Small machine shops run CNC machines in long batches of round steel blanks. An operator stands by only to change parts. They need a robotic machine tending cell that feeds one machine for hours, and that can be moved to another machine by fork truck.

The operator loads blanks from the front while the machine cuts. Stepping up to the cell must make the robot safe without stopping the cut. The machine should get its next blank in the same visit that takes the finished part away. The machine tool stands along the whole rear, at most 180 mm from the cell, with its door facing the right-hand part, so nothing can be serviced from behind. Water-based coolant and chips drip from parts and robot.

The robot is to be the maker's own, so that spares come from one house. This is a middle-priced product. The maker has a machine-building shop with sheet, welding and machining departments, and the usual foundries, printing services, coaters and component dealers.

| Item | Target or limit |
|---|---|
| Volume | 30 a year |
| Payload at the tool face, tooling included | 12 kg |
| Blanks, steel, 125 mm dia. x 45 mm, 4.3 kg | at least 10 waiting |
| Reach, first axis to wrist centre | at least 1,350 mm |
| Height of loading edge | 700 to 900 mm |
| Floor space, robot at rest | 2.0 m along the machine, 1.7 m deep |
| Height, robot at rest | 2.5 m |
| Mass with blanks | 800 kg |
| Supply | 230 V single phase, 3 kVA; air at 6 bar |
| Sealing of the robot | IP65 |
| Tool face | ISO 9409-1-50-4-M6 |
| Truck forks | 120 x 40 mm |
| Safety | ISO 10218-2, EN 60204-1 |

---

**What the blanks ask of the arm**

1. **Two grippers on one hand.** A single gripper must carry the finished part away before it fetches a blank, which makes two visits. Two grippers at 90 degrees to each other swap places by half a turn of the last axis. Two blanks weigh 8.7 kg and the hand about 3.3 kg, so the 12 kg is used up. If the air fails, the grippers hold by spring. Its force isn't given; it must be at least 42 / 0.1 = 420 N, to be asked of the dealer. With air, the grippers' 900 N, at an oily friction of 0.1, holds 90 N against a blank's 42 N. The arm must therefore accelerate gently until the fingers' teeth bite.

2. **A sloping table that locates the blanks.** Thirteen diamond pockets of 143 mm lie in a 6 mm aluminium grid at 15 degrees. Each blank rests in the lower V of its pocket, so its place is known without clamps or a camera. A level table would leave 18 mm of play. The slope moves a blank by itself only below a friction of tan 15 = 0.27, so the operator pushes each one down.

**Placing arm, operator and machine**

3. **Guards on two sides, a scanner for the other two.** A full fence would put a door between operator and table, to be opened and shut at every loading. Light curtains would put a post at the loading corner. One laser scanner on the pedestal's chamfer, its axis 6 mm proud of both faces, sees the loading side and the free end. Its field slows the arm, then stops it with the drives on, and the machine tool cuts on. With an assumed stop in 0.5 s, the field must reach 1,600 x 0.5 + (1,200 - 0.4 x 242) = 1,900 mm from the danger. That floor must stay clear. But the scanner cannot see behind the left guard, whose front edge stands only 430 mm ahead of the table, so someone who comes round it can meet the arm before it has stopped. Before release, a second scanner must watch the floor outside that guard. Its field must run 1,900 - 430 = 1,470 mm past the edge, farther than the guard's whole 1,400 mm, so panel and reset must move to a stand of their own beyond it. Where the stand can go has still to be worked out: whoever presses the reset must be clear of both fields and see the table, the cell leaves only 250 mm of the 2.0 m along the machine, and stand and leads must move with the cell. The model still lacks both this second scanner and the stand.

4. **The arm leans 30 degrees away from the table.** Its shoulder axis, 500 mm up, thereby lies 250 mm farther from the nearest blanks than its foot. An upright arm with its shoulder there would need a pedestal 65 mm longer for the same mounting plate. Beyond its first 170 mm, the pedestal's top takes the same slope and sheds coolant. The price is that J1 now carries weight.

5. **The cabinet is serviced from the window side.** Door, isolator, fan, air unit and inlets are reached from outside the left guard. So, until it moves, is the only reset, more than 1 m round the guard's edge from the loading side.

**Six axes against their loads**

6. **Lengths.** 150 mm of shoulder offset, a 600 mm upper arm and √(150² + 740²) = 755 mm beyond the elbow give 1,505 mm.

7. **Drives.** I take moving masses of 29 kg (shoulder), 17 (upper arm), 18 (elbow), 7 (forearm) and 3 (wrist) as estimates, and the full load 205 mm beyond J5. Weight alone, at the worst pose, asks:

| Axis | Needs, N m | Rated / peak, N m | Motor x belt x reducer x efficiency |
|---|---|---|---|
| J1 | 290 | 350 / 660 | 3.8 x 80/24 x 32.54 x 0.85 |
| J2 | 485 | 530 / 1,020 | 4.5 x 66/44 x 93 x 0.85 |
| J3 | 200 | 245 / 610 | 2.4 x 66/44 x 81 x 0.85 |
| J4 | 25 | 45 / 98 | 1.2 x 50 x 0.75 |
| J5 | 24 | 33 / 51 | 0.64 x 24/26 x 80 x 0.7 |
| J6 | 5, one blank | 12 / 23 | 0.32 x 50 x 0.75 |

   Over their life the reducers of J2 and J5 allow means of 412 and 24 N m, so the controller must not let the arm dwell at full stretch, or with a full hand held level. J1's bearings are tilted most with the arm level and pointing down the slope: 485 N m at J2, plus 57 kg x 9.81 x 0.25 m = 140 and about 30 for the shoulder, or some 650 N m of static tilt against 1,760.

8. **Cycloidal reducers at J1 to J3, strain wave at the wrist.** The first three take the shocks. The wrist needs low mass and flat units. Belts let the J1, J2, J3 and J5 motors lie beside their joints. J2's belt is the hardest worked: 246 N at peak against 17.9 x 15 = 268 N, with the efficiency assumed and no service factor. J1, J2, J3 and J5 are braked only through their belts, so a torn one lets the arm or hand fall. Wider belts, and brakes on the reducers' inputs, must be worked out before release.

9. **Forked joints with a hollow trunnion.** The J2, J3 and J5 reducers have no hole for cables. Each joint therefore has its reducer on one side and a floating bearing on a hollow trunnion on the other. The 32 mm harness passes the 38 mm bores of J2 and J3. A joint held from one side would need an outside cable loop, which catches chips. J1 and J5 each wind a loose loop between two clamps. A rotary union behind J6 carries air and signals, so J6 twists nothing.

10. **Rubber stops just beyond the ranges of J1 to J3.** The controller's safe zone keeps the arm off table and guards.

**Frame, coolant and truck**

11. **Welded steel frame.** 40 x 40 x 3 tube stands on a 12 mm floor plate. Two 200 x 80 x 6 tubes beneath take the forks; above the levelling studs, 53 mm of height is free. The pedestal overhangs its feet by 325 mm, so every foot has a lug for a floor anchor.

12. **A wet pedestal and a dry cabinet.** The deck is welded tight and its lip sheds coolant outside the front. There, as below the pedestal's slope, it would wet the floor that people walk on, so drained gutters must be added; they aren't in the model yet. The pedestal is a tray with a 25 mm drain. Leads pass into the dry cabinet through a sealed frame set above the tray's floor.

13. **Window.** 8 mm polycarbonate is clamped all round under a steel frame that overlaps the tubes by 34 mm, against a thrown blank. Whether it stops one at the arm's top speed has to be calculated. The open sides stop none, so a safe speed for a loaded hand must be set too.

**Making thirty a year**

- Shoulder, upper arm, elbow and forearm: A356 sand castings with 1.2 degrees of draft and 2 mm on machined faces. Die-casting tools would not pay back, and milling such hollow shapes from solid wastes most of the block.
- Base: grey iron, because it does not move and its mass costs the drives nothing.
- Frame: sawn tube, laser-cut and folded sheet. The arm's seat is milled after welding, which warps it.
- The arm's outer covers and caps: sintered PA12, with no moulds. Their screw bosses stand on metal, so at the screws the 3 mm foam is always squeezed to 2 mm.
- Metal lids: laser-cut aluminium on 3 mm rubber.
- Wrist body, J4 ring and the hand's plates, bracket and jaw blocks: milled 6061. Pulleys: turned 6061. Trunnions: turned C45.
- Fingers: laser-cut C45, hardened.
- Bought: motors, reducers, bearings, seals, belts, grippers, controller, scanners and switchgear.

**Putting it together**

1. Weld and coat the frame; fit feet, window, electrics and door.
2. Bolt the J1 reducer into the base, add its motor, then the shoulder.
3. Lower the upper arm into the shoulder's fork. Push the reducer in from one side and the trunnion from the other. Join the elbow likewise.
4. Fit J4, forearm and wrist.
5. Thread the harness, connect and fit the J2, J3 and J5 motors, fit and connect the J6 drive, tighten the belts in their slots, fill with grease, set the encoders with a two-pin gauge, and close the covers.
6. Set the arm on two locating pins, bolt it with four M12 and close the pedestal.
7. Add hand, grid and blanks; teach the points and set the scanners' fields.

For service, a hatch in the base leads to J1's belt and grease plugs. It faces the rear, so it is reached from above with the pedestal's cover off. The other belts lie behind their covers.

**Check against the brief**

| Target | Verdict |
|---|---|
| 30 a year | suited by its processes: patterns and jigs, no dies or plastic moulds; the shop's hours are still to be worked out |
| Payload 12 kg | not yet shown: J2's rated torque is only 9% over its need, on estimated masses, so arm and hand must be weighed, and lightened if heavier. Two blanks and hand come to 12.0 kg; a heavier finger set would exceed it |
| Blanks | met, 13; they last two hours only if each is cut for over 9 minutes, to be asked of the buyer |
| Reach | met, 1,505 mm |
| Loading edge | met, 798 mm |
| Floor space | met by the cell as drawn, 1.75 x 1.52 m, with mains lead, scanner and foot lugs; to be checked with the panel's stand |
| Height | met, 2,258 mm with the light |
| Mass | met by estimate, about 690 kg; to be weighed |
| 230 V, 3 kVA | to be tested: the motors add up to 4.0 kW, so the controller must limit joint moves, and leave 24 x 10 = 240 W, plus losses, for the 24 V supply |
| Air at 6 bar | met, filter regulator and rotary union are made for 6 bar |
| IP65 | to be tested, above all the long gaps between cover screws |
| Tool face | met, four M6 on a 50 mm circle, 31.5 mm pilot |
| Forks | met, 188 x 53 mm free |
| One visit; loading during the cut | met |
| Safety standards | not met at the left guard's front edge as drawn, nor yet shown for a torn belt or a thrown blank; the rest to be tested, with the measured stopping time |
| Middle price | not costed |

Weak spots that stay open: the payload has no reserve, so no hand may pass 3.3 kg with two blanks. The harness may twist by up to 250 degrees a metre at J1, 190 / 0.67 = 284 at J4 and 320 at J5, so it needs a life test. Some thick bosses and roots in the castings have no chill of their own, so the first castings must be cut open.

design.py (build123d, millimetres) builds the pieces and their assembly, and ends with product, the parts list, where each made piece names the folder of its shop programs. Its other words: bodies: what moves as one, the first standing still; joins: how the copies of a body hold; joints: a tree, each at 0 in the pose drawn; after: joints that move first; holds_by: the pair that keeps a setting, or hand, or load; stops: copies that meet at the end of a range; couples: gears, screws, belts and cables; cables: drawn only; order: each copy with the way it comes from, and how far; show: about six seconds of the product at work; prop: only held or worked on; in_place: wound, tied or threaded where it sits; yearly: how many are made in a year; spec: the ratings, loads, sizes and flows of such a product; drives: what moves each axis; tools: tool points with their payload; unit: two parts of one bought reducer or screw. Part 1 of 6:

FILE: design.py
"""Machine tending cell: a six-axis arm on a tilted stand, a sloping grid table and two guards."""

import functools
import math
from collections import namedtuple

from build123d import *


# ---------------------------------------------------------------- axes of the arm
# In each link X points forward, Y along the shoulder axis toward the belt side, Z up.
J2_OUT, J2_HEIGHT = 150, 500
UPPER_ARM = 600
ELBOW_OFFSET, FOREARM = 150, 740
FLANGE = 100
J1_POSE, J2_POSE, J3_POSE, J5_POSE = 113, 35.5, 114.5, 5
J1_RANGE, J2_RANGE, J3_RANGE = (-170, 170), (-90, 150), (0, 170)
J4_RANGE, J5_RANGE, J6_RANGE = (-190, 190), (-120, 120), (-360, 360)

# ---------------------------------------------------------------- shop standards
PITCH = {3: 0.5, 4: 0.7, 5: 0.8, 6: 1, 8: 1.25, 10: 1.5, 12: 1.75, 16: 2}
CLEAR = {3: 3.4, 4: 4.5, 5: 5.5, 6: 6.6, 8: 9, 10: 11, 12: 13.5, 16: 17.5}
HEAD = {3: 5.5, 4: 7, 5: 8.5, 6: 10, 8: 13, 10: 16, 12: 18}  # ISO 4762
WASHER = {4: (9, 0.8), 5: (10, 1)}  # ISO 10673 N: diameter, thickness
KEYS = {8: (3, 1.4), 11: (4, 1.8), 19: (6, 2.8)}  # DIN 6885: width, depth in the hub
FIT = 0.04  # play of a pilot, off the shaft
SHAFT_GRIP = 0.01  # k5, under an inner ring that turns
SEAL_GRIP = 0.3  # DIN 3760, on the outside of a shaft seal
RING_GRIP, RING_PLAY = 0.02, 0.02  # on the outer ring of a bearing that is fixed, and of one that floats
RIVET_NUT_D, CLINCH = 7, {4: (5.4, 7.9), 5: (6.4, 8.7)}  # hole for M5 rivet nuts; hole and body of clinch nuts
LEAD_IN = 0.8
DRAFT = math.tan(math.radians(1.2))
STOCK = 2  # on machined faces of castings
PRINT = 25  # length of a core print
WALL, COVER_WALL = 7, 3
GASKET, GASKET_GAP = 3, 2.3  # under the metal lids
FOAM, FOAM_GAP = 3, 2  # under the printed covers and caps, whose screw bosses stand on the metal
ZERO_HOLE = (3, 4)  # reamed, on both links of each joint; a gauge with two pins lines them up to set the encoder

# ---------------------------------------------------------------- drives
# Reducers: lengths run from the output face toward the input.
Reducer = namedtuple("Reducer", "out_d pilot_d flange_d case_from flange_from flange_to length case_pcd case_n case_m out_pcd out_n out_m")
J1_GEAR = Reducer(150, 182, 222, 5, 17, 35, 68, 204, 8, 8, 125, 9, 10)
J2_GEAR = Reducer(118, 134, 159, 8, 28, 46, 66, 147, 12, 6, 92, 9, 10)
J3_GEAR = Reducer(94, 110, 133, 8, 28, 44, 62, 122, 12, 5, 74, 9, 8)
J4_GEAR = Reducer(70, 96, 118, 19, 27, 39, 57, 108, 8, 4, 56, 6, 5)
J5_GEAR = Reducer(62, 76, 90, 4.5, 12.5, 19.5, 23, 84, 12, 3, 26, 6, 5)
J6_GEAR = Reducer(44, 60, 76, 3, 13, 21, 32, 68, 4, 4, 22, 6, 4)
OUTPUT_THREAD = {J4_GEAR: 9, J5_GEAR: 7, J6_GEAR: 10}  # the strain wave units have tapped holes in their output faces, so deep
# A cover closes the grease room behind each cycloidal reducer; its bearing takes the pull of the belt.
Nose = namedtuple("Nose", "d bearing_d bearing_w seal_d seal_w")
J1_NOSE, ARM_NOSE = Nose(75, 95, 10, 90, 8), Nose(25, 42, 9, 35, 7)
INPUT_COVER_T, NOSE_WALL, J1_COVER_D, J1_COVER_LIP, J1_COVER_PCD = 8, 6, 192, 4, 168
Frame = namedtuple("Frame", "side corner_d pilot_d pcd m flange shaft_d shoulder reach end_m brake encoder")
FRAME_80 = Frame(80, 104, 70, 90, 5, 8, 19, 18, 38.5, 6, 32, 20)
FRAME_J1 = FRAME_80._replace(shoulder=8)  # a longer keyed end, for the wide belt
FRAME_60 = Frame(60, 80, 50, 70, 4, 7, 11, 11, 25.5, 4, 24, 16)
FRAME_40 = Frame(40, 52, 30, 46, 3, 5, 14, 3, 18, 0, 22, 14)
J1_MOTOR, J2_MOTOR, J3_MOTOR, J5_MOTOR, J6_MOTOR = 150, 185, 135, 95, 90  # lengths with brake and encoder
# Motor plates: thickness, half length, radius, slots at (+-x, +-y), their slant and screw, half sizes and corner of the milled way for the motor
Plate = namedtuple("Plate", "t half_x radius slot_x slot_y slot_angle m way_x way_y way_r")
PLATE_80 = Plate(6, 44, 58, 16, 48, -35, 5, 44, 42, 10.5)  # the slots lie within 35 degrees of the belts of J1, J2 and J3
PLATE_60 = Plate(5, 34, 48, 13, 37, 0, 4, 34, 32, 6.5)
SLOT_TRAVEL, LEAD_WAY = 1.5, 26  # the leads of J2 and J3 pass beside the motor, so that it is plugged in outside
# HTD 5M belts bear 17.9 N a mm of width. At peak torque J1 pulls 375 N of 447, J2 246 and J3 169 of 268, J5 48 of 161.
BELT_PITCH, BELT_LINE, BELT_BACK = 5, 0.57, 1.7
GROOVE_R, GROOVE_DEPTH, GROOVE_FLANK, LAND_R = 1.6, 2.2, 6, 0.45
J1_WIDE, WIDE, NARROW = 25, 15, 9
PULLEY_FLANGE, FLANGED_PLAY, PLAIN_PLAY = 2, 2, 4  # the motor's pulley guides the belt between two flanges; the driven one is plain and wider
J1_MOTOR_TEETH, J1_TEETH, MOTOR_TEETH, ARM_TEETH, WRIST_MOTOR_TEETH, WRIST_TEETH = 24, 80, 44, 66, 26, 24
J1_SPAN, ARM_SPAN, WRIST_SPAN = 197.5, 161.6, 175
J1_HUB_BORE, J1_HUB_PCD, J1_HUB_PILOT = 50, 66, 4  # the end of the input stands so deep in its pulley
J1_PLUG_PCD, ARM_PLUG_PCD, PULLEY_WINDOW = 138, 72, 20  # the grease plugs of J2 and J3 are reached through windows in their pulleys
# Hollow trunnions opposite the reducers: journal, bore, spigot, collar, bolt circle, screw, bearing, seal
# The reducer locates the link. The bearing is pressed on the trunnion, and its outer ring floats in a seat that is deeper than it.
Trunnion = namedtuple("Trunnion", "d bore spigot_d spigot length collar_d collar pcd m bearing_d bearing_w seal_d seal_w")
ARM_PIN = Trunnion(70, 38, 46, 4, 25, 76, 4, 58, 5, 90, 10, 85, 8)
WRIST_PIN = Trunnion(50, 30, 36, 2, 16, 54, 3, 43, 3, 65, 7, 58, 4)  # the J5 output is bolted through its seat, and J6 plugged in through its bore
END_FLOAT = 1

# ---------------------------------------------------------------- base
FOOT, FOOT_T, FOOT_BOLTS = 300, 20, 250
BASE_R, BASE_H, BASE_DECK, J1_FACE = 128, 300, 233, 288
J1_SEAT = J1_FACE - J1_GEAR.flange_to
BOX_HALF, BOX_END, BOX_H, J1_SHELF = 70, -285, 212, 156
J1_SEAL = (200, 230, 15)  # DIN 3760
SPIGOT_D, WEAR_RING_H, WEAR_RING_LEAD = 188, 21, (3.5, 7)  # a hardened ring on the shoulder's spigot carries the lip
J1_SLEEVE, J1_TUBE_NECK, BUNDLE = (40, 48), 5, 32
J1_TUBE_SEAL = (45, 55, 7)  # DIN 3760, in the end of the hollow input; it runs on the sleeve and keeps the grease in
# The bracket for the harness's clamp hangs under the motor's shelf: where it begins, its legs, width and thickness, and its screws
HANGER_X, HANGER_LEGS, HANGER_W, HANGER_T, HANGER_SCREWS = -148, (56, 26), 56, 3, [(-137, 18), (-137, -18)]
# The J1 stop: a rubber bush under the shoulder meets a rib on the base, 2 degrees beyond each end of the range
STOP_R, STOP_BUSH, STOP_RIB, STOP_THREAD = 143, (24, 20), 8, 23
HATCH, HATCH_Z, HATCH_BOSS = (44, 48), 148, (76, 220)  # to the J1 belt and the grease plugs
HATCH_SCREWS = [(s * (HATCH[0] + 8), t * (HATCH[1] + 8)) for s in (1, -1) for t in (1, -1)]
BOX_SCREWS = [(x, s * (BOX_HALF - 9)) for x in (BOX_END + 10, -146) for s in (1, -1)]
FOOT_DOWELS, DOWEL_SUNK = [(FOOT_BOLTS / 2, 85), (-FOOT_BOLTS / 2, -95)], 14
BASE_LID_T = 5  # lid and hatch are stiff enough to press their gaskets between the screws
BREATHER_AT, BREATHER_THREAD = (BOX_END + 35, 0), 10
SOCKET_Z, SOCKET_HOLE, SOCKET_SCREWS = 80, (76, 34), (92, 32)

# ---------------------------------------------------------------- shoulder, upper arm, elbow
ARM_HALF, FORK_HALF, HUB_RECESS = 75, 79, 3
CHEEK_FLOOR = 100
ROOT_FROM = 40  # the roots of the shoulder's belt cheek and of the elbow's cable cheek are cored out from here outward
# The belt side of a fork, along Y: the upper arm's hub, the cheek's inner face, the reducer's seat, the motor's shelf, the seam, the cover's face
Side = namedtuple("Side", "hub gap seat shelf seam face")
J2_SIDE, J3_SIDE = Side(115, 119, 140, 178, 190, 228), Side(75, 79, 100, 158, 170, 208)
SHOULDER_Z, SPIGOT_Z, SHOULDER_FLOOR = 302, 285, 312
DOME = [(145, 342), (132, 368), (108, 396), (60, 434)]  # radius, height
# The saddle's corner over the J2 motor is bevelled, so that the upper arm, leaning back, lands on its buffer
SADDLE = [(-200, 350), (-112, 398), (-20, 431), (68, 431), (80, 428), (93, 414), (96, 385), (118, 358), (152, 322), (330, 322)]
CHEEK_RIB = [(32, 545, 7), (12, 420, 9)]
J2_BUFFERS = [(-36.4, 427.6, -19.7), (128.4, 347, 46.6)]  # x, z and lean; the upper arm meets them just beyond its range
SHOULDER_BUFFER, ARM_BUFFER = (22, 18), (30, 40)
J2_AT = (J2_OUT, J2_HEIGHT)
J2_BELT_ANGLE, J3_BELT_ANGLE = 227, 69
J2_MOTOR_AT = (J2_OUT + ARM_SPAN * math.cos(math.radians(J2_BELT_ANGLE)), J2_HEIGHT + ARM_SPAN * math.sin(math.radians(J2_BELT_ANGLE)))
J3_MOTOR_AT = (ARM_SPAN * math.cos(math.radians(J3_BELT_ANGLE)), ARM_SPAN * math.sin(math.radians(J3_BELT_ANGLE)))
# Outlines run anticlockwise round circles (x, z, radius); a negative radius is a hollow flank.
J2_BELT_CHEEK = [(*J2_AT, 95), (*J2_MOTOR_AT, 68)]
J2_CABLE_CHEEK = [(*J2_AT, 92), (40, 514, 54), (-12, 385, 55), (62, 375, 50)]
J3_BELT_CHEEK = [(0, 0, 81), (*J3_MOTOR_AT, 67)]
J3_CABLE_CHEEK = [(0, 0, 78), (35, 105, 52)]
# Where the harness passes into the link, and the screw of its clamp
J2_PASSAGE, J3_PASSAGE, CLAMP_ARM = (0, 370, 34), (38, 119, 28), 48
J2_CLAMP_AT, J3_CLAMP_AT = (J2_PASSAGE[0], J2_PASSAGE[1] + CLAMP_ARM), (J3_PASSAGE[0], J3_PASSAGE[1] - CLAMP_ARM)
J2_CABLE_SEAM, J3_CABLE_SEAM, J2_CABLE_FACE, J3_CABLE_FACE = 135, 150, 226, 212
UPPER_OUTLINE = [(0, 0, 86), (342, 445, -300), (0, UPPER_ARM, 69), (372, 440, 450), (-248, 160, -200)]
UPPER_CHAMFER, UPPER_FACE, UPPER_FLARE = 19, 72, (106, 3.6)  # the belt side leans out toward the shoulder
HUB_ROOM, HUB_ROOM_R = (15, 10), 3  # the hollow in each hub: how far inside the outline at its floor and at the chamfer's top, and its fillet
UPPER_POCKET, UPPER_PLUGS, BUFFER_ALONG = (12, 164, 66, 84), [(-42, 416), (12, 416)], 0.92
ELBOW_HALF_W, ELBOW_HALF_H, OCTAGON = 70, 68, 26
ELBOW_BACK, ELBOW_FRONT, ELBOW_TOP, ELBOW_TAIL = -60, 250, 216, -123
ELBOW_BLEND, BLEND_TOP = [(212, 150, 36), (90, 150, 40)], [(135, 150, 24), (90, 150, 36)]  # from the side to the belt cheek
BLEND_ROOM = [(205, 150, 24), (90, 150, 40)]  # inside it
KEEL = [(238, 84, 6), (140, 82, 4), (202, 70, 10), (230, 70, 10)]  # meets the upper arm's buffer when the arm is folded
STOP_PAD_X, STOP_PAD = -46, (24, 4)  # meets the upper arm when it is stretched
ELBOW_PLUGS_X, FOREARM_PLUG_X, CAP_DRUM = (-36, 112, 222), 308, (-72, 176, 40)
LID_HALF, LID_T = 43, 3
LID_SCREWS = [(x, s * 35) for x in (-45, 45, 135, 228) for s in (1, -1)]
CORNER_R = 69  # screws in the corners of the octagon
RING_FRONT, J4_FACE, J4_SEAL, J4_SLEEVE = 285, 289, (70, 90, 10), (18, 22)
# J4 frameless motor
J4_STATOR, J4_MAGNET_D, J4_SHAFT, J4_BEARING = (69, 43, 26), 42, (24, 30), (30, 42, 7)
J4_HOUSING, J4_HOUSING_D, J4_HOUSING_FLANGE, J4_MOTOR_PCD, J4_SPIGOT = 52, 77, (95, 8), 86, (78, 3)
J4_BRAKE, J4_BRAKE_PCD, J4_ENCODER, J4_FLAT, J4_PLUG = 22, 62, 12, 13.5, 14

# ---------------------------------------------------------------- forearm and wrist; x counts from J3
FOREARM_BACK, FOREARM_STEP, FOREARM_NECK_H = 287, 490, 62
FOREARM_RAMP = (45, 46, 56)  # from the neck down to the prongs: length, half width, and half height at its end
MARK_PAD, MARK_PAD_X, TOP_BOSS = (30, 24, 1.5), 318, (20, 2)  # the pad lies on the upper chamfer, the boss on top, over the rear wall
WRIST_OUTLINE = [(FOREARM + 5, 0, 52), (440, 0, 59)]
WRIST_SEAM, WRIST_COVER_FACE, WRIST_WALL = 60, 80, 5
WRIST_FORK_HALF, FORK_ROOT, J5_SHELF = 38.5, 650, 46
J5_MOTOR_AT = (FOREARM - WRIST_SPAN, 0)
WRIST_COVER_X = (508, 610, 686)
WRIST_PANEL = (570, 704, 42)
HAND_SOCKETS, HAND_AIR = [(466, 17), (466, -17)], [(430, 20), (430, -16)]
WRIST_HALF, WRIST_CORNER, WRIST_BACK, WRIST_FRONT, WRIST_CAP = 36, 14, -56, 66, 20
WRIST_BORE, WRIST_CHANNEL, WRIST_CHANNEL_Y = 55, 18, -23  # for the J6 motor; the channel for its sockets and the union's leads runs right through
J5_BOLT_SEAT, HAND_PLUG, HAND_PLUG_X = 28, 13, -6  # inside the wrist body
WRIST_BUNDLE, WRIST_CLIP_AT, WRIST_CLIP_ARM, WRIST_GRIP_L = 11, (560, 44), 13, 8  # the leads to J6 are clamped at both ends of their loop
ACCESS_HOLE, PLUG_GRIP = 10, 1.4  # the J4 bolts and their key go in through the root of the fork
J4_SLEEVE_HEAD, J4_BOLT_FACE = (40, 46), (68, 1.5)  # the seat of their heads is back-faced through the bore for the sleeve's head
J5_FACE, J6_FACE, WRIST_CAP_R = 34.5, 87, 39
J6_BORE, J6_FLAT, J6_TUBE = 10, 6.3, (8, 9)  # the tube keeps hose and lead off the rotor
UNION, UNION_PCD = (30, 18), 24  # the rotary union behind the J6 motor
# Tool flange to ISO 9409-1-50-4-M6
TOOL_D, TOOL_PCD, TOOL_PILOT, TOOL_PILOT_DEPTH, TOOL_T = 63, 50, 31.5, 8.5, 15

# ---------------------------------------------------------------- double gripper
ADAPTER, ADAPTER_SCREWS = (110, 70, 10), [(y, z) for y in (26, -26) for z in (41, -41)]
BRACKET_HALF, BRACKET_LIP, BRACKET_NOSE, BRACKET_W = 56, 6, 2, 64
HOSE_BUSH, VALVE_POCKET, VALVE_SCREWS = 12, (56, 40, 30), [(22, 0), (-22, 0)]
EXHAUST_M, EXHAUST_AT = 10, (0, 16)  # M10 x 1: the valves exhaust into their pocket, and that through a silencer in the far side
TOOTH_PITCH, TOOTH_DEPTH, TEETH = 3, 1.4, 10  # pointed, so that the fingers bite into the blank
GRIPPER_PLATE, GRIPPER, GRIPPER_SCREWS = (72, 50, 8), (104, 50, 48), [(x, y) for x in (16, -16) for y in (15, -15)]
JAW_STROKE, JAW_X, JAW_L, JAW_PROUD = 13, 8, 40, 4
JAW_BLOCK, JAW_BLOCK_X, JAW_SCREWS = (40, 24, 18), 14, (22, 40)
FINGER_T, FINGER_W, FINGER_H, FINGER_SCREWS = 5, 12, 68, [(31, 9), (49, 9)]

# ---------------------------------------------------------------- chassis and cabinet
CABINET, HALF = 930, 465
TUBE, TUBE_WALL, TUBE_R, SKIN = 40, 3, 5, 2
FORK_TUBE, FORK_Z, FORK_X, FORK_TIP, FORK_MITRE, FOOT_Y = (200, 80, 6), 42, (-583, 295), 585, 55, 552
FLOOR_T = 12
FOOT_PAD, FOOT_STUD, ANCHOR = (176, 44, 16), 63, (58, 11)  # each foot has a lug for an M10 floor anchor
FLOOR_TOP = FORK_Z + FORK_TUBE[1] + FLOOR_T
TABLE_Z, TABLE_SLOPE, TABLE_DEPTH, TABLE_FRAME = 798, 15, 958, 898
GRID_T, DECK_T, KNOB_IN, WELD_NUT_HOLE = 6, 4, 50, 10.5
DECK_LIP, GRID_PIN, GRID_PIN_IN = 30, 6, 16  # the lip sheds coolant outside the front skin; two pins locate the grid
POCKET, POCKET_R, POCKET_PITCH = 143, 5, 150
BLANK_D, BLANK_H = 125, 45
PEDESTAL, CHAMFER, PEDESTAL_Z, CREASE, TILT = 620, 130, 790, 170, 30
RIM_T, RIM_W, COVER_IN, BEND_R = 4, 62, 44, 3
HOLE_D, HOLE_DOWN, ARM_SUNK = 376, 270, 297
TONGUE_W, TONGUE_ANGLE, SEAM = 320, 118, 0.5  # behind the arm the top parts, so that it goes round the base
SCANNER_R, SCANNER_Z, SCANNER_PORT, SCANNER_LEAD, SCANNER_PLATE = 56, 186, 132, 20, (112, 160, 4)
SCANNER_BLOCK = (100, 52, 40)  # it sets the scanner's axis 6 proud of both the front and the end, so that no corner casts a shadow
MOUNT, MOUNT_T, STAND_T, STAND_Y, GUSSET = (-305, 165, -180, 180), 32, 12, 72, (170, 230)
MOUNT_SEAT, MOUNT_STOCK = 156, 3  # half the width of the seat, which is milled into the plate once the stand is welded
MOUNT_CLAMPS = [(x, s * 168) for x in (-270, -135, -5, 130) for s in (1, -1)]  # for the screws that hold it on the mill

GUARD_TOP, GUARD_FRONT, GUARD_CUT, SHEET_IN = 2150, -895, 130, 12
WINDOW_FRONT, WINDOW_BACK, WINDOW_TOP, WINDOW_CUT, WINDOW_SILL = -785, 0, 2052, 75, 809
PANE_T, PANE_HOLE, PANE_FRAME_T = 8, 8, 3  # polycarbonate, clamped all round, against a blank that is thrown
MID_RAIL_Z = 1000
# Operator panel and the stop station at the loading side, both outside the window guard. The only reset is on the panel, over 1 m round the guard's edge
PANEL_Z, PANEL_IN, PANEL_T = (1060, 1590), 6, 5
SCREEN, SCREEN_AT, STOP_AT = (240, 190, 50), (300, 1460), (150, 1280)
PENDANT, PENDANT_AT, PENDANT_GLAND_AT = (200, 130, 45), (335, 1200), (230, 1095)
# The pendant's lead reaches round the guard to table and chuck; it hangs coiled on a hook of the holster
PENDANT_LEAD, PENDANT_LEAD_OUT, HOOK_W, HOOK_DOWN, HOOK_L = 6, 28, 30, 118, 80
COIL_D, COIL_TURNS, COIL_PITCH = 260, 7, 6.5
LOADING_STOP_AT, STOP_BOX, STOP_PLATE, STOP_EARS = (-780, 690), (72, 72, 56), (140, 80, 6), [(48, 0), (-48, 0)]
SHEET_GROMMETS, GROMMET_HOLE = [(300, 860), (-100, 810)], 20
# The partition to the pedestal is tight: the leads pass a split entry frame clear of the floor plate, and what drips into the pedestal runs off by a drain
ENTRY, ENTRY_AT, ENTRY_CUTOUT, ENTRY_SCREWS = (147, 58, 17), (-230, 330), (112, 36), (65, 16)
ENTRY_WAYS = {"power": (-36, 20), "signal": (-2, 10), "air": (20, 8), "scanner": (40, 6)}  # place and diameter
DRAIN_AT, DRAIN_BORE = (520, 150), 25
# The cabinet opens through the window guard, on the operator's side. The sizes below lie in that side's own frame:
# x runs toward the rear and is 0 behind the corner post, y points out and is BACK on the guard's outer face.
# Electrical plate on its two posts, and controller
E_PLATE, E_PLATE_AT, E_LIP, E_POST_X, E_SCREW_Z = (560, 540), (-640, -150), 16, 260, (150, 500)
RAIL_X, RAIL_Z, RAIL_L, EARTH_AT = 30, (300, 460), 420, (-705, -65)
CONTROLLER, CONTROLLER_AT, CONTROLLER_EARS = (430, 425, 100), (-640, 190), (230, 170)
# Door, whose edges lie on the middle lines of the frame
DOOR_STILE_X, DOOR_TOP, DOOR_DEPTH, DOOR_GAP, DOOR_OPEN = -330, 760, 20, 4, 120
HINGE_Z, HINGE_L, HINGE_R, HINGE_T, HINGE_SCREWS = (260, 655), 60, 6, 4, [(50, 15), (50, -15)]
LATCH_X, LATCH_HOLE, CAM = DOOR_STILE_X - 45, 22.5, (45, 18, 4)
FILTER_AT, FILTER, FILTER_WINDOW, DOOR_EARTH_AT = (-740, 640), (148, 148, 16), 116, (-880, 460)
# What is wired or piped to the outside, and what is locked off, sits on a fixed plate beside the door
GLAND_PLATE = (DOOR_STILE_X + 10, -6, 140, DOOR_TOP + 14)
FAN_AT, FAN, ISOLATOR_AT, AIR_UNIT_AT = (-220, 560), 120, (-220, 690), (-240, 410)
# On the rails: which rail, how far along, and width, height and depth
SWITCHGEAR = {
    "Breaker": (1, 150, (36, 86, 76)), "Contactor 1": (1, 70, (45, 78, 90)), "Contactor 2": (1, 10, (45, 78, 90)), "Power supply": (1, -110, (60, 124, 118)),
    "Safety relay": (0, 95, (90, 100, 114)), "Machine interface": (0, -10, (72, 90, 70)), "Terminal block": (0, -120, (96, 56, 48)),
}
INLETS = [(-285, 220), (-150, 300), (-225, 220), (-165, 220)]  # mains, air, machine interface, safety link


# ================================================================ helpers
def sin(angle):
    return math.sin(math.radians(angle))


def cos(angle):
    return math.cos(math.radians(angle))


def tan(angle):
    return math.tan(math.radians(angle))


def point(axis, level, u, v):
    """The point at this level along an axis; u and v are the two other coordinates in the order X, Y, Z."""
    return {"X": (level, u, v), "Y": (u, level, v), "Z": (u, v, level)}[axis]


def spot(face, level, at=(0, 0)):
    """A place on a face that looks along "+X" to "-Z", with its z pointing out of it."""
    normal = point(face[1], 1 if face[0] == "+" else -1, 0, 0)
    return Plane(point(face[1], level, *at), x_dir=point(face[1], 0, 1, 0), z_dir=normal).location


def spots(face, level, points):
    return [spot(face, level, p) for p in points]


def ring(pcd, count, at=(0, 0), start=None):
    start = 180 / count if start is None else start
    return [(at[0] + pcd / 2 * cos(start + 360 * k / count), at[1] + pcd / 2 * sin(start + 360 * k / count)) for k in range(count)]


def output_ring(gear, at=(0, 0)):
    return ring(gear.out_pcd, gear.out_n, at)


def corners(x, y, at=(0, 0)):
    return [(at[0] + i * x, at[1] + j * y) for i, j in ((1, 1), (-1, 1), (-1, -1), (1, -1))]


def rounded(x0, x1, y0, y1, r):
    return [(x1 - r, y1 - r, r), (x0 + r, y1 - r, r), (x0 + r, y0 + r, r), (x1 - r, y0 + r, r)]


def flank_angles(circles):
    """The direction in which the straight flank after each circle looks."""
    angles = []
    for (x0, y0, r0), (x1, y1, r1) in zip(circles, circles[1:] + circles[:1]):
        angles.append(math.degrees(math.atan2(y1 - y0, x1 - x0) - math.acos((r0 - r1) / math.hypot(x1 - x0, y1 - y0))))
    return angles


def on_arc(circles, k, angle, inset):
    x, y, r = circles[k % len(circles)]
    return (x + (r - inset) * cos(angle), y + (r - inset) * sin(angle))


def on_flank(circles, k, share, inset):
    a, b = (on_arc(circles, i, flank_angles(circles)[k], inset) for i in (k, k + 1))
    return (a[0] + share * (b[0] - a[0]), a[1] + share * (b[1] - a[1]))


def outline(circles, inset=0, axis="Z", level=0):
    """Arcs and straight flanks round the circles, as a belt would run."""
    angles, edges = flank_angles(circles), []
    for k, (_, _, r) in enumerate(circles):
        sweep = (angles[k] - angles[k - 1]) % 360 - (360 if r < 0 else 0)
        arc = [point(axis, level, *on_arc(circles, k, angles[k - 1] + sweep * f, inset)) for f in (0, 0.5, 1)]
        edges += [Edge.make_three_point_arc(*arc), Edge.make_line(arc[2], point(axis, level, *on_arc(circles, k + 1, angles[k], inset)))]
    return Wire(edges)


def lofted(circles, levels, axis="Y"):
    """A ruled loft of one outline through (level, inset) pairs."""
    return Solid.make_loft([outline(circles, inset, axis, level) for level, inset in levels], ruled=True)


def prism(circles, a, b, inset=0, axis="Y"):
    return Solid.extrude(Face(outline(circles, inset, axis, a)), point(axis, b - a, 0, 0))


def drafted(circles, a, b, inset=0, axis="Y"):
    """From a to b, widest at the parting plane through zero; the inset holds at the end that lies farther from it."""
    far = max(abs(a), abs(b))
    return lofted(circles, [(h, inset - (far - abs(h)) * DRAFT) for h in ([a, 0, b] if a * b < 0 else [a, b])], axis)


def revolved(profile):
    """A solid about Z from (diameter, z) corners."""
    return Solid.revolve(Face(Wire.make_polygon([(d / 2, 0, z) for d, z in profile])), 360, Axis.Z)


def rod(d, a, b, axis="Z", at=(0, 0)):
    return Solid.make_cylinder(d / 2, abs(b - a), Plane(spot("+" + axis, min(a, b), at)))


def block(x0, x1, y0, y1, z0, z1):
    return Solid.make_box(abs(x1 - x0), abs(y1 - y0), abs(z1 - z0), Plane((min(x0, x1), min(y0, y1), min(z0, z1))))


def cut(*solids):
    add(list(solids), mode=Mode.SUBTRACT)


def holes(places, d, depth):
    cut(*[p * rod(d, -depth, 0) for p in places])


def tapped(places, m, depth, blind=True):
    """Threads at their major diameter; under a blind one the core hole runs on."""
    core = [(m - PITCH[m], -depth), (m - PITCH[m], -depth - 2 * PITCH[m]), (0, -depth - 2 * PITCH[m])] if blind else [(0, -depth)]
    cut(*[p * revolved([(0, 0), (m, 0), (m, -depth), *core]) for p in places])


def counterbored(places, m, sunk, depth):
    cut(*[p * revolved([(0, 0), (HEAD[m] + 1, 0), (HEAD[m] + 1, -sunk), (CLEAR[m], -sunk), (CLEAR[m], -depth), (0, -depth)]) for p in places])


def seat(place, *steps):
    """A stepped bore, (diameter, depth) from the widest on, with a lead-in at its mouth."""
    profile, top = [(0, 0), (steps[0][0] + 2 * LEAD_IN, 0)], LEAD_IN
    for d, depth in steps:
        profile += [(d, -top), (d, -depth)]
        top = depth
    cut(place * revolved(profile + [(0, -top)]))


def pin_holes(places, d, depth):
    """Reamed and blind, ending in the drill's point."""
    cut(*[p * revolved([(0, 2), (d, 2), (d, -depth), (0, -depth - 0.3 * d)]) for p in places])


def zero_holes(places):
    pin_holes(places, *ZERO_HOLE)


def floating_seat(place, pin, wall):
    seat(place, (pin.bearing_d + RING_PLAY, pin.bearing_w + END_FLOAT), (pin.seal_d, wall + 1))


def tube_ring(bore, d, width):
    with BuildPart() as part:
        with BuildSketch():
            Circle(d / 2)
            Circle(bore / 2, mode=Mode.SUBTRACT)
        extrude(amount=width)
    return part.part


def octagon(x, half_w, half_h, corner, z=0, draft=DRAFT):
    """The section of elbow and forearm; top and bottom rise toward the parting plane."""
    flat = half_w - corner
    side = [(flat, half_h), (half_w, half_h - corner), (half_w, corner - half_h), (flat, -half_h)]
    ridge = [(0, -half_h - flat * draft)] if draft else []
    half = side + ridge
    return Wire.make_polygon([(x, s * y, z + s * h) for s in (1, -1) for y, h in half])


def octagon_bar(rows, inset=0, z=0, draft=DRAFT):
    """Through rows (x, half width, half height)."""
    return Solid.make_loft([octagon(x, w - inset, h - inset, OCTAGON - 0.6 * inset, z, draft) for x, w, h in rows], ruled=True)


# ================================================================ castings of the arm
# Each has a body with its machining stock, and cores that run on into their prints.
def motor_way(plate, at, r=None):
    """Milled through the shelf; behind the shelf it is cored, with a larger corner."""
    return rounded(at[0] - plate.way_x, at[0] + plate.way_x, at[1] - plate.way_y, at[1] + plate.way_y, r or plate.way_r)


def cored_way(plate, at):
    return motor_way(plate, at, plate.way_y * 0.4)


def lead_way(at, a, b):
    return rod(LEAD_WAY, a, b, "Y", (at[0] - PLATE_80.way_x, at[1]))


def plate_screws(plate, at=(0, 0)):
    return corners(plate.slot_x, plate.slot_y, at)


def plate_pad(at):
    """What is milled flat under a large motor plate."""
    ears = [(*p, 11) for p in corners(PLATE_80.half_x - 8, 32.7, at)]
    return [ears[0], (*at, PLATE_80.radius + 1.3), ears[1], ears[2], (*at, PLATE_80.radius + 1.3), ears[3]]


BOX_TOP, J1_PAD = rounded(BOX_END - 20, -BASE_R - 7, -90, 90, 12), rounded(-J1_SPAN - 48, -J1_SPAN + 48, -61, 61, 26)
SOCKET_WINDOW = rounded(-SOCKET_HOLE[0] / 2, SOCKET_HOLE[0] / 2, SOCKET_Z - SOCKET_HOLE[1] / 2, SOCKET_Z + SOCKET_HOLE[1] / 2, 7)
SOCKET_THREADS, FEET, FOOT_SEAT_D = corners(SOCKET_SCREWS[0] / 2, SOCKET_SCREWS[1] / 2, (0, SOCKET_Z)), corners(FOOT_BOLTS / 2, FOOT_BOLTS / 2), 26
HATCH_WINDOW, HATCH_THREADS = rounded(-HATCH[0], HATCH[0], HATCH_Z - HATCH[1], HATCH_Z + HATCH[1], 20), [(y, HATCH_Z + z) for y, z in HATCH_SCREWS]
J1_SHELF_T, STOP_TOP = 12, BASE_H - 2
HANGER_THREADS = spots("-Z", J1_SHELF - J1_SHELF_T, HANGER_SCREWS)
BASE_ZERO = [spot("+X", FOOT / 2, (0, STOP_TOP - 10))]


@functools.cache
def base_casting():
    motor = (-J1_SPAN, 0)
    box = rounded(BOX_END - 0.65 * STOCK, -60, -BOX_HALF, BOX_HALF, 14)
    boss = rounded(60, FOOT / 2 + 0.65 * STOCK, -HATCH_BOSS[0], HATCH_BOSS[0], 12)
    with BuildPart() as body:
        add(drafted(rounded(-FOOT / 2, FOOT / 2, -FOOT / 2, FOOT / 2, 25), -STOCK, FOOT_T + STOCK, axis="Z"))
        add(revolved([(0, 0), (2 * (BASE_R + BASE_H * DRAFT), 0), (2 * BASE_R, BASE_H + STOCK), (0, BASE_H + STOCK)]))
        add(drafted(box, -STOCK, BOX_H + STOCK, axis="Z"))
        add(drafted(boss, -STOCK, HATCH_BOSS[1], axis="Z"))
        add(lofted(rounded(BASE_R - 6, FOOT / 2, -STOP_RIB, STOP_RIB, 3), [(HATCH_BOSS[1] - 1, -1.5), (STOP_TOP, 0)], "Z"))
    inside, bore, pocket = 2 * (BASE_R - WALL), J1_GEAR.pilot_d - 2 * STOCK, J1_GEAR.flange_d + 3 - 2 * STOCK
    with BuildPart() as core:
        add(revolved([(0, -PRINT), (inside + 6, -PRINT), (inside + 8, 0), (inside + 2, BASE_DECK - 12), (inside - 22, BASE_DECK), (bore, BASE_DECK), (bore - 1, J1_SEAT + STOCK), (pocket, J1_SEAT + STOCK),
                      (pocket - 1, SPIGOT_Z + STOCK), (J1_SEAL[1] - 2 * STOCK, SPIGOT_Z + STOCK), (J1_SEAL[1] - 2 * STOCK - 2, BASE_H + PRINT), (0, BASE_H + PRINT)]))
        add(lofted(box, [(-PRINT, WALL - 2), (0, WALL - 3), (J1_SHELF - J1_SHELF_T, WALL - 1)], "Z"))
        add(lofted(boss, [(-PRINT, WALL + 1), (0, WALL - 1), (HATCH_BOSS[1] - WALL, WALL + 1.6)], "Z"))
        add(prism(cored_way(PLATE_80, motor), J1_SHELF - J1_SHELF_T - 1, J1_SHELF + STOCK + 1, STOCK, "Z"))
        add(lofted(box, [(J1_SHELF + STOCK, WALL - 1), (BOX_H - 8, WALL)], "Z"))
        add(lofted(rounded(BOX_END - 0.65 * STOCK, -BASE_R - 7, -BOX_HALF, BOX_HALF, 14), [(BOX_H - 9, WALL + 0.5), (BOX_H + PRINT, WALL + 1.5)], "Z"))
        cut(*[rod(16, J1_SHELF, BOX_H + STOCK, "Z", p) for p in BOX_SCREWS])
    return body.part, [core.part]


def make_base():
    body, cores = base_casting()
    motor = (-J1_SPAN, 0)
    with BuildPart() as base:
        add(body)
        cut(*cores)
        cut(block(-320, 200, -200, 200, -10, 0), block(-200, 200, -200, 200, BASE_H, BASE_H + 10))
        cut(prism(BOX_TOP, BOX_H, BOX_H + 10, axis="Z"))
        cut(prism(J1_PAD, J1_SHELF, BOX_H + 10, axis="Z"), prism(motor_way(PLATE_80, motor), J1_SHELF - J1_SHELF_T - 1, J1_SHELF, axis="Z"))
        cut(block(BOX_END - 20, BOX_END, -90, 90, -10, BOX_H + 10), block(FOOT / 2, FOOT / 2 + 20, -200, 200, -10, BASE_H))
        seat(spot("+Z", BASE_H), (J1_SEAL[1], BASE_H - SPIGOT_Z), (J1_GEAR.flange_d + 3, BASE_H - J1_SEAT), (J1_GEAR.pilot_d, BASE_H - BASE_DECK + 1))
        tapped(spots("+Z", J1_SEAT, ring(J1_GEAR.case_pcd, J1_GEAR.case_n)), J1_GEAR.case_m, 14)
        tapped(spots("+Z", J1_SHELF, plate_screws(PLATE_80, motor)), PLATE_80.m, 13, blind=False)
        tapped(spots("+Z", BOX_H, BOX_SCREWS), 4, 9)
        tapped(HANGER_THREADS, 5, J1_SHELF_T + STOCK, blind=False)
        feet = spots("+Z", FOOT_T + STOCK, FEET)
        holes(feet, CLEAR[12], 30)
        holes(feet, FOOT_SEAT_D, STOCK)
        for place in spots("-Z", 0, FOOT_DOWELS):
            seat(place, (8, 12))
        cut(prism(SOCKET_WINDOW, BOX_END - 1, BOX_END + 10, axis="X"))
        tapped(spots("-X", BOX_END, SOCKET_THREADS), 4, 9, blind=False)
        cut(prism(HATCH_WINDOW, FOOT / 2 - 10, FOOT / 2 + 1, axis="X"))
        tapped(spots("+X", FOOT / 2, HATCH_THREADS), 4, 9, blind=False)
        zero_holes(BASE_ZERO)
    return base.part


BOSS_IN, SHELF_T = 7.5, 10
J2_BELT_SCREWS = [on_flank(J2_BELT_CHEEK, 0, 0.5, BOSS_IN), on_arc(J2_BELT_CHEEK, 1, 182, BOSS_IN), on_flank(J2_BELT_CHEEK, 1, 0.5, BOSS_IN), on_arc(J2_BELT_CHEEK, 0, -15, BOSS_IN)]
J3_BELT_SCREWS = [on_flank(J3_BELT_CHEEK, 0, 0.45, BOSS_IN), on_arc(J3_BELT_CHEEK, 1, 2, BOSS_IN), on_flank(J3_BELT_CHEEK, 1, 0.5, BOSS_IN), on_arc(J3_BELT_CHEEK, 0, 285, BOSS_IN)]
J2_CABLE_SCREWS = [on_arc(J2_CABLE_CHEEK, 0, 20, BOSS_IN), *(on_flank(J2_CABLE_CHEEK, k, 0.5, BOSS_IN) for k in range(4))]
J3_CABLE_SCREWS = [on_flank(J3_CABLE_CHEEK, 0, 0.5, BOSS_IN), on_arc(J3_CABLE_CHEEK, 1, 70, BOSS_IN), on_flank(J3_CABLE_CHEEK, 1, 0.5, BOSS_IN), on_arc(J3_CABLE_CHEEK, 0, 250, BOSS_IN)]


def belt_cheek_core(cheek, side, gear, screws):
    """The room behind a belt cover: the reducer's pocket, the shelf for the motor plate, and the way for the motor."""
    joint, motor = cheek[0][:2], cheek[1][:2]
    with BuildPart() as core:
        add(drafted(cheek, side.gap + WALL, side.seam + PRINT, WALL + 0.5))
        cut(rod(2 * cheek[0][2] + 20, side.gap, side.seat + STOCK, "Y", joint))
        cut(prism(rounded(motor[0] - 80, motor[0] + 54, motor[1] - 80, motor[1] + 62, 40) if motor[1] < joint[1] else rounded(motor[0] - 80, motor[0] + 80, motor[1] - 62, motor[1] + 80, 40), side.shelf - SHELF_T, side.shelf + STOCK))
        cut(*[rod(13, side.seam - 18, side.seam + STOCK, "Y", p) for p in screws])
        add(lofted(cored_way(PLATE_80, motor), [(40, -2.5), (side.shelf - SHELF_T, -1.5)]))
        add(prism(cored_way(PLATE_80, motor), side.shelf - SHELF_T - 1, side.shelf + STOCK + 1, STOCK))
        add(lead_way(motor, 40, side.shelf + STOCK + 1))
        add(rod(gear.pilot_d - 2 * STOCK, side.gap, side.seat + STOCK + 1, "Y", joint))
    return core.part


def cable_cheek_core(cheek, seam, screws, passage):
    """The room behind a cable cover, with the boss for the trunnion's bearing and a passage into the link."""
    with BuildPart() as core:
        add(drafted(cheek, -seam - STOCK, -FORK_HALF - WALL, WALL))
        add(lofted(cheek, [(-seam - PRINT, WALL + 2), (-seam - STOCK, WALL + 0.5)]))  # its print
        cut(rod(ARM_PIN.bearing_d + 18, -FORK_HALF, -CHEEK_FLOOR - STOCK, "Y", cheek[0][:2]))
        cut(*[rod(13, 18 - seam, -seam - STOCK, "Y", p) for p in screws])
        add(rod(2 * passage[2], -FORK_HALF - WALL - 1, -40, "Y", passage[:2]))
        add(rod(ARM_PIN.seal_d - 2 * STOCK, -FORK_HALF, -CHEEK_FLOOR - STOCK - 1, "Y", cheek[0][:2]))
    return core.part


def machine_cheeks(belt_cheek, side, gear, belt_screws, cable_cheek, seam, cable_screws, clamp):
    """Seams, seats and threads of a fork, as shoulder and elbow share them."""
    joint, motor = belt_cheek[0][:2], belt_cheek[1][:2]
    cut(prism(belt_cheek, side.seam, side.seam + 10, -5), prism(cable_cheek, -seam, -seam - 10, -5))
    cut(prism(plate_pad(motor), side.shelf, side.seam), rod(gear.flange_d + 2, side.seat, side.seam, "Y", joint), rod(ARM_PIN.bearing_d + 22, -CHEEK_FLOOR, -CHEEK_FLOOR - 6, "Y", joint))
    seat(spot("+Y", side.seat, joint), (gear.pilot_d, side.seat - side.gap + 1))
    cut(prism(motor_way(PLATE_80, motor), side.shelf - SHELF_T - 1, side.shelf))
    floating_seat(spot("-Y", -CHEEK_FLOOR, joint), ARM_PIN, CHEEK_FLOOR - FORK_HALF)
    tapped(spots("+Y", side.seat, ring(gear.case_pcd, gear.case_n, joint)), gear.case_m, 16)
    tapped(spots("+Y", side.shelf, plate_screws(PLATE_80, motor)), PLATE_80.m, 10, blind=False)
    tapped(spots("+Y", side.seam, belt_screws) + spots("-Y", -seam, cable_screws), 4, 10)
    tapped([spot("-Y", -FORK_HALF - WALL, clamp)], 4, WALL + 2, blind=False)


def fork_gap(floor, inset=0):
    """The room between the shoulder's cheeks, above a line of (x, z) points."""
    line = Wire.make_polygon([*floor, (floor[-1][0], J2_HEIGHT + 130), (floor[0][0], J2_HEIGHT + 130)])
    with BuildPart() as gap:
        for y in (J2_SIDE.gap + inset, -FORK_HALF - inset):
            add(Solid.make_loft([Plane.XZ.offset(-h) * line.offset_2d(inset + 1 - abs(h) * DRAFT, kind=Kind.INTERSECTION) for h in (0, y)], ruled=True))
    return gap.part


STOP_AT_SHOULDER, STOP_BOSS = (-STOP_R, 0), (14, SHOULDER_Z + 32)
J2_BUFFER_PLACES = [Pos(x, 0, z) * Rot(0, lean, 0) for x, z, lean in J2_BUFFERS]
SHOULDER_ZERO = [spot("+X", DOME[0][0], (0, SHOULDER_Z + 5)), spot("+X", J2_OUT + J2_CABLE_CHEEK[0][2] + 1, (-FORK_HALF - 4, J2_HEIGHT))]


@functools.cache
def shoulder_casting():
    r = DOME[0][0]
    with BuildPart() as body:
        add(revolved([(0, SPIGOT_Z - 12), (2 * r, SPIGOT_Z - 12), *[(2 * a, z) for a, z in DOME], (0, DOME[-1][1] + 10)]))
        add(drafted(rounded(-300, 300, SPIGOT_Z - STOCK, 650, 20), -r - 1, r + 1), mode=Mode.INTERSECT)
        add(drafted(rounded(-STOP_R - STOP_BOSS[0], 20 - STOP_R, SHOULDER_Z - STOCK, STOP_BOSS[1], 6), -STOP_BOSS[0], STOP_BOSS[0]))
        add(drafted(J2_BELT_CHEEK, 0, J2_SIDE.seam + STOCK))
        add(drafted(J2_CABLE_CHEEK, -J2_CABLE_SEAM - STOCK, 0))
    with BuildPart() as room:
        add(revolved([(0, SHOULDER_FLOOR), (2 * (r - WALL), SHOULDER_FLOOR), *[(2 * (a - WALL), z - 4) for a, z in DOME], (0, DOME[-1][1] + 2)]))
        add(drafted(J2_BELT_CHEEK, ROOT_FROM, J2_SIDE.gap, WALL))
        cut(fork_gap(SADDLE, WALL))
        cut(drafted(J2_BELT_CHEEK, J2_SIDE.gap, J2_SIDE.seam), drafted(J2_CABLE_CHEEK, -J2_CABLE_SEAM, -FORK_HALF), block(-r, r, -r, WALL - J2_CABLE_SEAM, 0, J2_HEIGHT))
        cut(rod(2 * STOP_BOSS[0] - 4, SHOULDER_Z, STOP_BOSS[1], "Z", STOP_AT_SHOULDER))
        add(lofted(cored_way(PLATE_80, J2_MOTOR_AT), [(-14, -1), (50, -1.5)]))
        add(belt_cheek_core(J2_BELT_CHEEK, J2_SIDE, J2_GEAR, J2_BELT_SCREWS))
        add(cable_cheek_core(J2_CABLE_CHEEK, J2_CABLE_SEAM, J2_CABLE_SCREWS, J2_PASSAGE))
    with BuildPart() as gap:
        add(fork_gap(SADDLE))
        cut(lofted(CHEEK_RIB, [(-FORK_HALF - 1, 0), (3 - FORK_HALF, 3)]), *[p * rod(24, -5, 0) for p in J2_BUFFER_PLACES])
    return body.part, [room.part, gap.part]


def make_shoulder():
    body, cores = shoulder_casting()
    with BuildPart() as shoulder:
        add(body)
        cut(*cores)
        machine_cheeks(J2_BELT_CHEEK, J2_SIDE, J2_GEAR, J2_BELT_SCREWS, J2_CABLE_CHEEK, J2_CABLE_SEAM, J2_CABLE_SCREWS, J2_CLAMP_AT)
        d = SPIGOT_D - FIT
        cut(revolved([(0, 250), (340, 250), (340, SHOULDER_Z), (d, SHOULDER_Z), (d, SPIGOT_Z + LEAD_IN), (d - 2 * LEAD_IN, SPIGOT_Z), (0, SPIGOT_Z)]))
        seat(spot("-Z", SPIGOT_Z), (J1_GEAR.out_d, HUB_RECESS), (J1_SLEEVE[1] + 10, HUB_RECESS + 3), (J1_SLEEVE[1], SHOULDER_FLOOR - SPIGOT_Z + 1))
        tapped(spots("-Z", J1_FACE, output_ring(J1_GEAR)), J1_GEAR.out_m, SHOULDER_FLOOR - J1_FACE + 1, blind=False)
        tapped([spot("-Z", SHOULDER_Z, STOP_AT_SHOULDER)], 12, STOP_THREAD)
        tapped(J2_BUFFER_PLACES, 5, 12, blind=False)
        zero_holes(SHOULDER_ZERO)
    return shoulder.part


HUBS = [((0, 0), J2_SIDE, J2_GEAR, UPPER_OUTLINE[0][2]), ((0, UPPER_ARM), J3_SIDE, J3_GEAR, UPPER_OUTLINE[2][2])]
HUB_WALL, PIN_WALL = {J2_GEAR: 24, J3_GEAR: 21}, 12  # two diameters of thread for the reducer's bolts
FLARE = Pos(0, UPPER_FLARE[0], 0) * Rot(UPPER_FLARE[1], 0, 0)  # y = 0 is the leaning face

BUFFER_X, BUFFER_Z = on_flank(UPPER_OUTLINE, 0, BUFFER_ALONG, -2)
BUFFER = Pos(BUFFER_X, 0, BUFFER_Z) * Rot(0, 90 - flank_angles(UPPER_OUTLINE)[0], 0)
UPPER_ZERO = [spot("+X", r - 4.8, (8 - ARM_HALF, at[1])) for at, _, _, r in HUBS]


def upper_shell(wall):
    """Chamfered all round, and widest at the parting plane."""
    flank, face = UPPER_CHAMFER + 0.4 * wall, UPPER_CHAMFER + 0.45 * wall
    far = [outline(UPPER_OUTLINE, inset, "Y", y) for y, inset in ((wall - UPPER_FACE, face), (flank - UPPER_FACE, wall), (0, wall - 2))]
    near = [FLARE * outline(UPPER_OUTLINE, inset, "Y", y) for y, inset in ((-flank, wall + 1), (-wall, face + 1))]
    return Solid.make_loft(far + near, ruled=True)


def upper_pocket(wall=0):
    x, z, w, h = UPPER_POCKET
    return FLARE * lofted(rounded(x - w / 2, x + w / 2, z - h / 2, z + h / 2, 12), [(-8 - wall, 5 - wall), (1, -wall)])


def hub_room(r):
    """On the trunnion's side the hub fills the chamfer, and the core follows it."""
    floor, top = WALL - UPPER_FACE, UPPER_CHAMFER - UPPER_FACE
    with BuildPart() as room:
        add(revolved([(0, floor), (2 * (r - HUB_ROOM[0]), floor), (2 * (r - HUB_ROOM[1]), top), (0, top)]))
        fillet(room.edges().filter_by(GeomType.CIRCLE).sort_by(Axis.Z)[0], HUB_ROOM_R)
    return room.part


@functools.cache
def upper_arm_casting():
    x, z, w, _ = UPPER_POCKET
    with BuildPart() as body:
        add(upper_shell(0))
        for at, side, _, r in HUBS:
            add(spot("+Y", 0, at) * revolved([(0, -ARM_HALF - STOCK), (2 * r - 10, -ARM_HALF - STOCK), (2 * r - 6, 0), (2 * r - 11, side.hub + STOCK), (0, side.hub + STOCK)]))
        cut(upper_pocket())
        add([FLARE * lofted(rounded(x - w / 2 - 2, x + w / 2 + 2, z + 13 * k - 4, z + 13 * k + 4, 3), [(-9, 0), (-2, 1.2)]) for k in (-1, 1)])
    with BuildPart() as core:
        add(upper_shell(WALL))
        cut(upper_pocket(WALL - 1))
        for at, side, gear, r in HUBS:
            add(spot("+Y", 0, at) * hub_room(r))
            cut(rod(gear.out_pcd + 24, side.hub - HUB_WALL[gear], side.hub, "Y", at), rod(ARM_PIN.collar_d - 2, -ARM_HALF, PIN_WALL - ARM_HALF, "Y", at))
            d = ARM_PIN.spigot_d - 2 * STOCK
            add(spot("+Y", 0, at) * revolved([(0, -ARM_HALF - PRINT), (d - 2, -ARM_HALF - PRINT), (d + 3, 0), (d - 3, side.hub + PRINT), (0, side.hub + PRINT)]))
    return body.part, [core.part]


def make_upper_arm():
    body, cores = upper_arm_casting()
    with BuildPart() as arm:
        add(body)
        cut(*cores)
        for at, side, gear, r in HUBS:
            cut(rod(2 * r, side.hub, side.hub + 5, "Y", at), rod(2 * r, -ARM_HALF, -ARM_HALF - 5, "Y", at))
            seat(spot("+Y", side.hub, at), (gear.out_d, HUB_RECESS))
            tapped(spots("+Y", side.hub - HUB_RECESS, output_ring(gear, at)), gear.out_m, HUB_WALL[gear] - HUB_RECESS, blind=False)
            seat(spot("-Y", -ARM_HALF, at), (ARM_PIN.spigot_d, PIN_WALL + 1))
            tapped(spots("-Y", -ARM_HALF, ring(ARM_PIN.pcd, 4, at)), ARM_PIN.m, PIN_WALL, blind=False)
        tapped([FLARE * p for p in spots("+Y", 0, UPPER_PLUGS)], 6, WALL + 4, blind=False)
        tapped([BUFFER * Pos(0, 0, 1)], 6, 11, blind=False)
        zero_holes(UPPER_ZERO)
    return arm.part


ELBOW_CORNERS = ring(2 * CORNER_R, 4, (0, ELBOW_OFFSET))
ELBOW_WALL = 20  # the front wall, which carries J4
ELBOW_PLUGS = [Pos(x, ELBOW_HALF_W - OCTAGON / 2, ELBOW_OFFSET + ELBOW_HALF_H - OCTAGON / 2) * Rot(-45, 0, 0) for x in ELBOW_PLUGS_X]
STOP_PAD_PLACE = spot("-Z", ELBOW_OFFSET - ELBOW_HALF_H - 3, (STOP_PAD_X, 0))
ELBOW_ZERO = [spot("-Z", -J3_CABLE_CHEEK[0][2] - 1.5, (0, -FORK_HALF - 4))]


def elbow_bar(a, b, inset=0, draft=DRAFT):
    return octagon_bar([(x, ELBOW_HALF_W, ELBOW_HALF_H) for x in (a, b)], inset, ELBOW_OFFSET, draft)


def elbow_blend(wall=0):
    return Solid.make_loft([outline(BLEND_ROOM if wall else ELBOW_BLEND, wall / 2, "Y", ELBOW_HALF_W - 1 - wall), outline(BLEND_TOP, wall / 2, "Y", ELBOW_HALF_W + 16 - wall)], ruled=True)


@functools.cache
def elbow_casting():
    under = ELBOW_OFFSET - ELBOW_HALF_H - 2
    with BuildPart() as body:
        add(elbow_bar(ELBOW_BACK - 10, ELBOW_FRONT + 10))
        add(drafted(rounded(ELBOW_BACK - STOCK, ELBOW_FRONT + STOCK, 0, 300, 10), -ELBOW_HALF_W - 1, ELBOW_HALF_W + 1), mode=Mode.INTERSECT)
        add(drafted(J3_BELT_CHEEK, 0, J3_SIDE.seam + STOCK))
        add(drafted(J3_CABLE_CHEEK, -J3_CABLE_SEAM - STOCK, 0))
        add([elbow_blend(), drafted(KEEL, -12, 12), drafted(rounded(STOP_PAD_X - 13, STOP_PAD_X + 13, under - 4, under + 6, 2), -14, 14)])
    with BuildPart() as room:
        add(elbow_bar(ELBOW_BACK - PRINT - 10, ELBOW_FRONT - ELBOW_WALL, WALL))
        add(drafted(rounded(ELBOW_BACK - PRINT, 300, 0, ELBOW_TOP - 9, 5), -ELBOW_HALF_W, ELBOW_HALF_W), mode=Mode.INTERSECT)
        cut(*[rod(13, ELBOW_BACK - STOCK - 2, ELBOW_BACK + 18, "X", p) for p in ELBOW_CORNERS])
        add(elbow_blend(WALL))
        above_floor = drafted(rounded(ELBOW_BACK, ELBOW_FRONT, ELBOW_OFFSET - ELBOW_HALF_H + WALL, ELBOW_TOP, 5), -FORK_HALF, 0)
        add(drafted(J3_CABLE_CHEEK, -FORK_HALF, -ROOT_FROM, WALL) & above_floor)
        add(spot("+X", 0, (0, ELBOW_OFFSET)) * revolved([(0, 200), (J4_GEAR.pilot_d - 2 * STOCK, 200), (J4_GEAR.pilot_d - 2 * STOCK, ELBOW_FRONT + PRINT), (0, ELBOW_FRONT + PRINT + 2)]))
        add(belt_cheek_core(J3_BELT_CHEEK, J3_SIDE, J3_GEAR, J3_BELT_SCREWS))
        add(cable_cheek_core(J3_CABLE_CHEEK, J3_CABLE_SEAM, J3_CABLE_SCREWS, J3_PASSAGE))
    return body.part, [room.part, drafted(rounded(-120, 130, -110, under - 2, 10), -FORK_HALF, FORK_HALF) - STOP_PAD_PLACE * rod(STOP_PAD[0], -3, 0)]


LID_OPENING = rounded(-20, 205, -26, 26, 14)


def make_elbow():
    body, cores = elbow_casting()
    axis = (0, ELBOW_OFFSET)
    with BuildPart() as elbow:
        add(body)
        cut(*cores)
        machine_cheeks(J3_BELT_CHEEK, J3_SIDE, J3_GEAR, J3_BELT_SCREWS, J3_CABLE_CHEEK, J3_CABLE_SEAM, J3_CABLE_SCREWS, J3_CLAMP_AT)
        cut(block(ELBOW_FRONT, 300, -90, 90, 70, 230), block(ELBOW_BACK - 10, ELBOW_BACK, -75, 75, 76, 230))
        cut(block(-80, 300, -LID_HALF - 4, LID_HALF + 4, ELBOW_TOP, 240), prism(LID_OPENING, ELBOW_TOP - 12, ELBOW_TOP + 1, axis="Z"))
        tapped(spots("+Z", ELBOW_TOP, LID_SCREWS), 4, 10, blind=False)
        seat(spot("+X", ELBOW_FRONT, axis), (J4_GEAR.pilot_d, ELBOW_WALL + 1))
        tapped(spots("+X", ELBOW_FRONT, ring(J4_GEAR.case_pcd, J4_GEAR.case_n, axis)), J4_GEAR.case_m, 10)
        tapped(spots("+X", ELBOW_FRONT, ELBOW_CORNERS), 5, 12)
        tapped(spots("-X", ELBOW_BACK, ELBOW_CORNERS), 4, 10)
        tapped([*ELBOW_PLUGS, STOP_PAD_PLACE * Pos(0, 0, 0.5)], 5, 12, blind=False)
        zero_holes(ELBOW_ZERO)
    return elbow.part


FOREARM_WALL = 16  # the rear wall, which J4 is bolted to
WRIST_NOSE, WRIST_NOSE_R = WRIST_OUTLINE[0][0], WRIST_OUTLINE[0][2]
WRIST_TAPER = (WRIST_OUTLINE[1][2] - WRIST_NOSE_R) / (WRIST_NOSE - WRIST_OUTLINE[1][0])
WRIST_COVER_SCREWS = [*[(x, s * (WRIST_NOSE_R - 5 + (WRIST_NOSE - x) * WRIST_TAPER)) for x in WRIST_COVER_X for s in (1, -1)], on_arc(WRIST_OUTLINE, 0, 0, 5)]
FOREARM_PLUGS = [spot("+Y", ELBOW_HALF_W, (FOREARM_PLUG_X, 0)), spot("+Z", ELBOW_HALF_H + TOP_BOSS[1] + TOP_BOSS[0] / 2 * DRAFT, (FOREARM_PLUG_X, 0))]
FOREARM_ZERO = [spot("-Y", -ELBOW_HALF_W, (FOREARM_BACK + 8, 0)), spot("-Z", -WRIST_NOSE_R - 0.5, (FOREARM, -WRIST_FORK_HALF - 3))]
J5_PAD = rounded(J5_MOTOR_AT[0] - PLATE_60.half_x - 3, J5_MOTOR_AT[0] + PLATE_60.half_x + 3, -44.5, 44.5, 9)
J5_SEAT, WRIST_PIN_FACE = J5_FACE + J5_GEAR.flange_from, WRIST_HALF + WRIST_PIN.length
J4_BOLT_SEATS, ACCESS_HOLES = [spots("+X", x, output_ring(J4_GEAR)) for x in (FOREARM_BACK + FOREARM_WALL - J4_BOLT_FACE[1], FORK_ROOT + 1)]


def forearm_bar(a, b, inset=0):
    slope = (FOREARM_NECK_H - ELBOW_HALF_H) / (FOREARM_STEP - FOREARM_BACK)
    return octagon_bar([(x, ELBOW_HALF_W, ELBOW_HALF_H + slope * (x - FOREARM_BACK)) for x in (a, b)], inset)


def forearm_ramp():
    length, half, end = FOREARM_RAMP
    bar = octagon_bar([(FOREARM_STEP, ELBOW_HALF_W, FOREARM_NECK_H), (FOREARM_STEP + length, ELBOW_HALF_W, end)])
    return bar & block(FOREARM_STEP, FOREARM_STEP + length, -half, half, -100, 100)
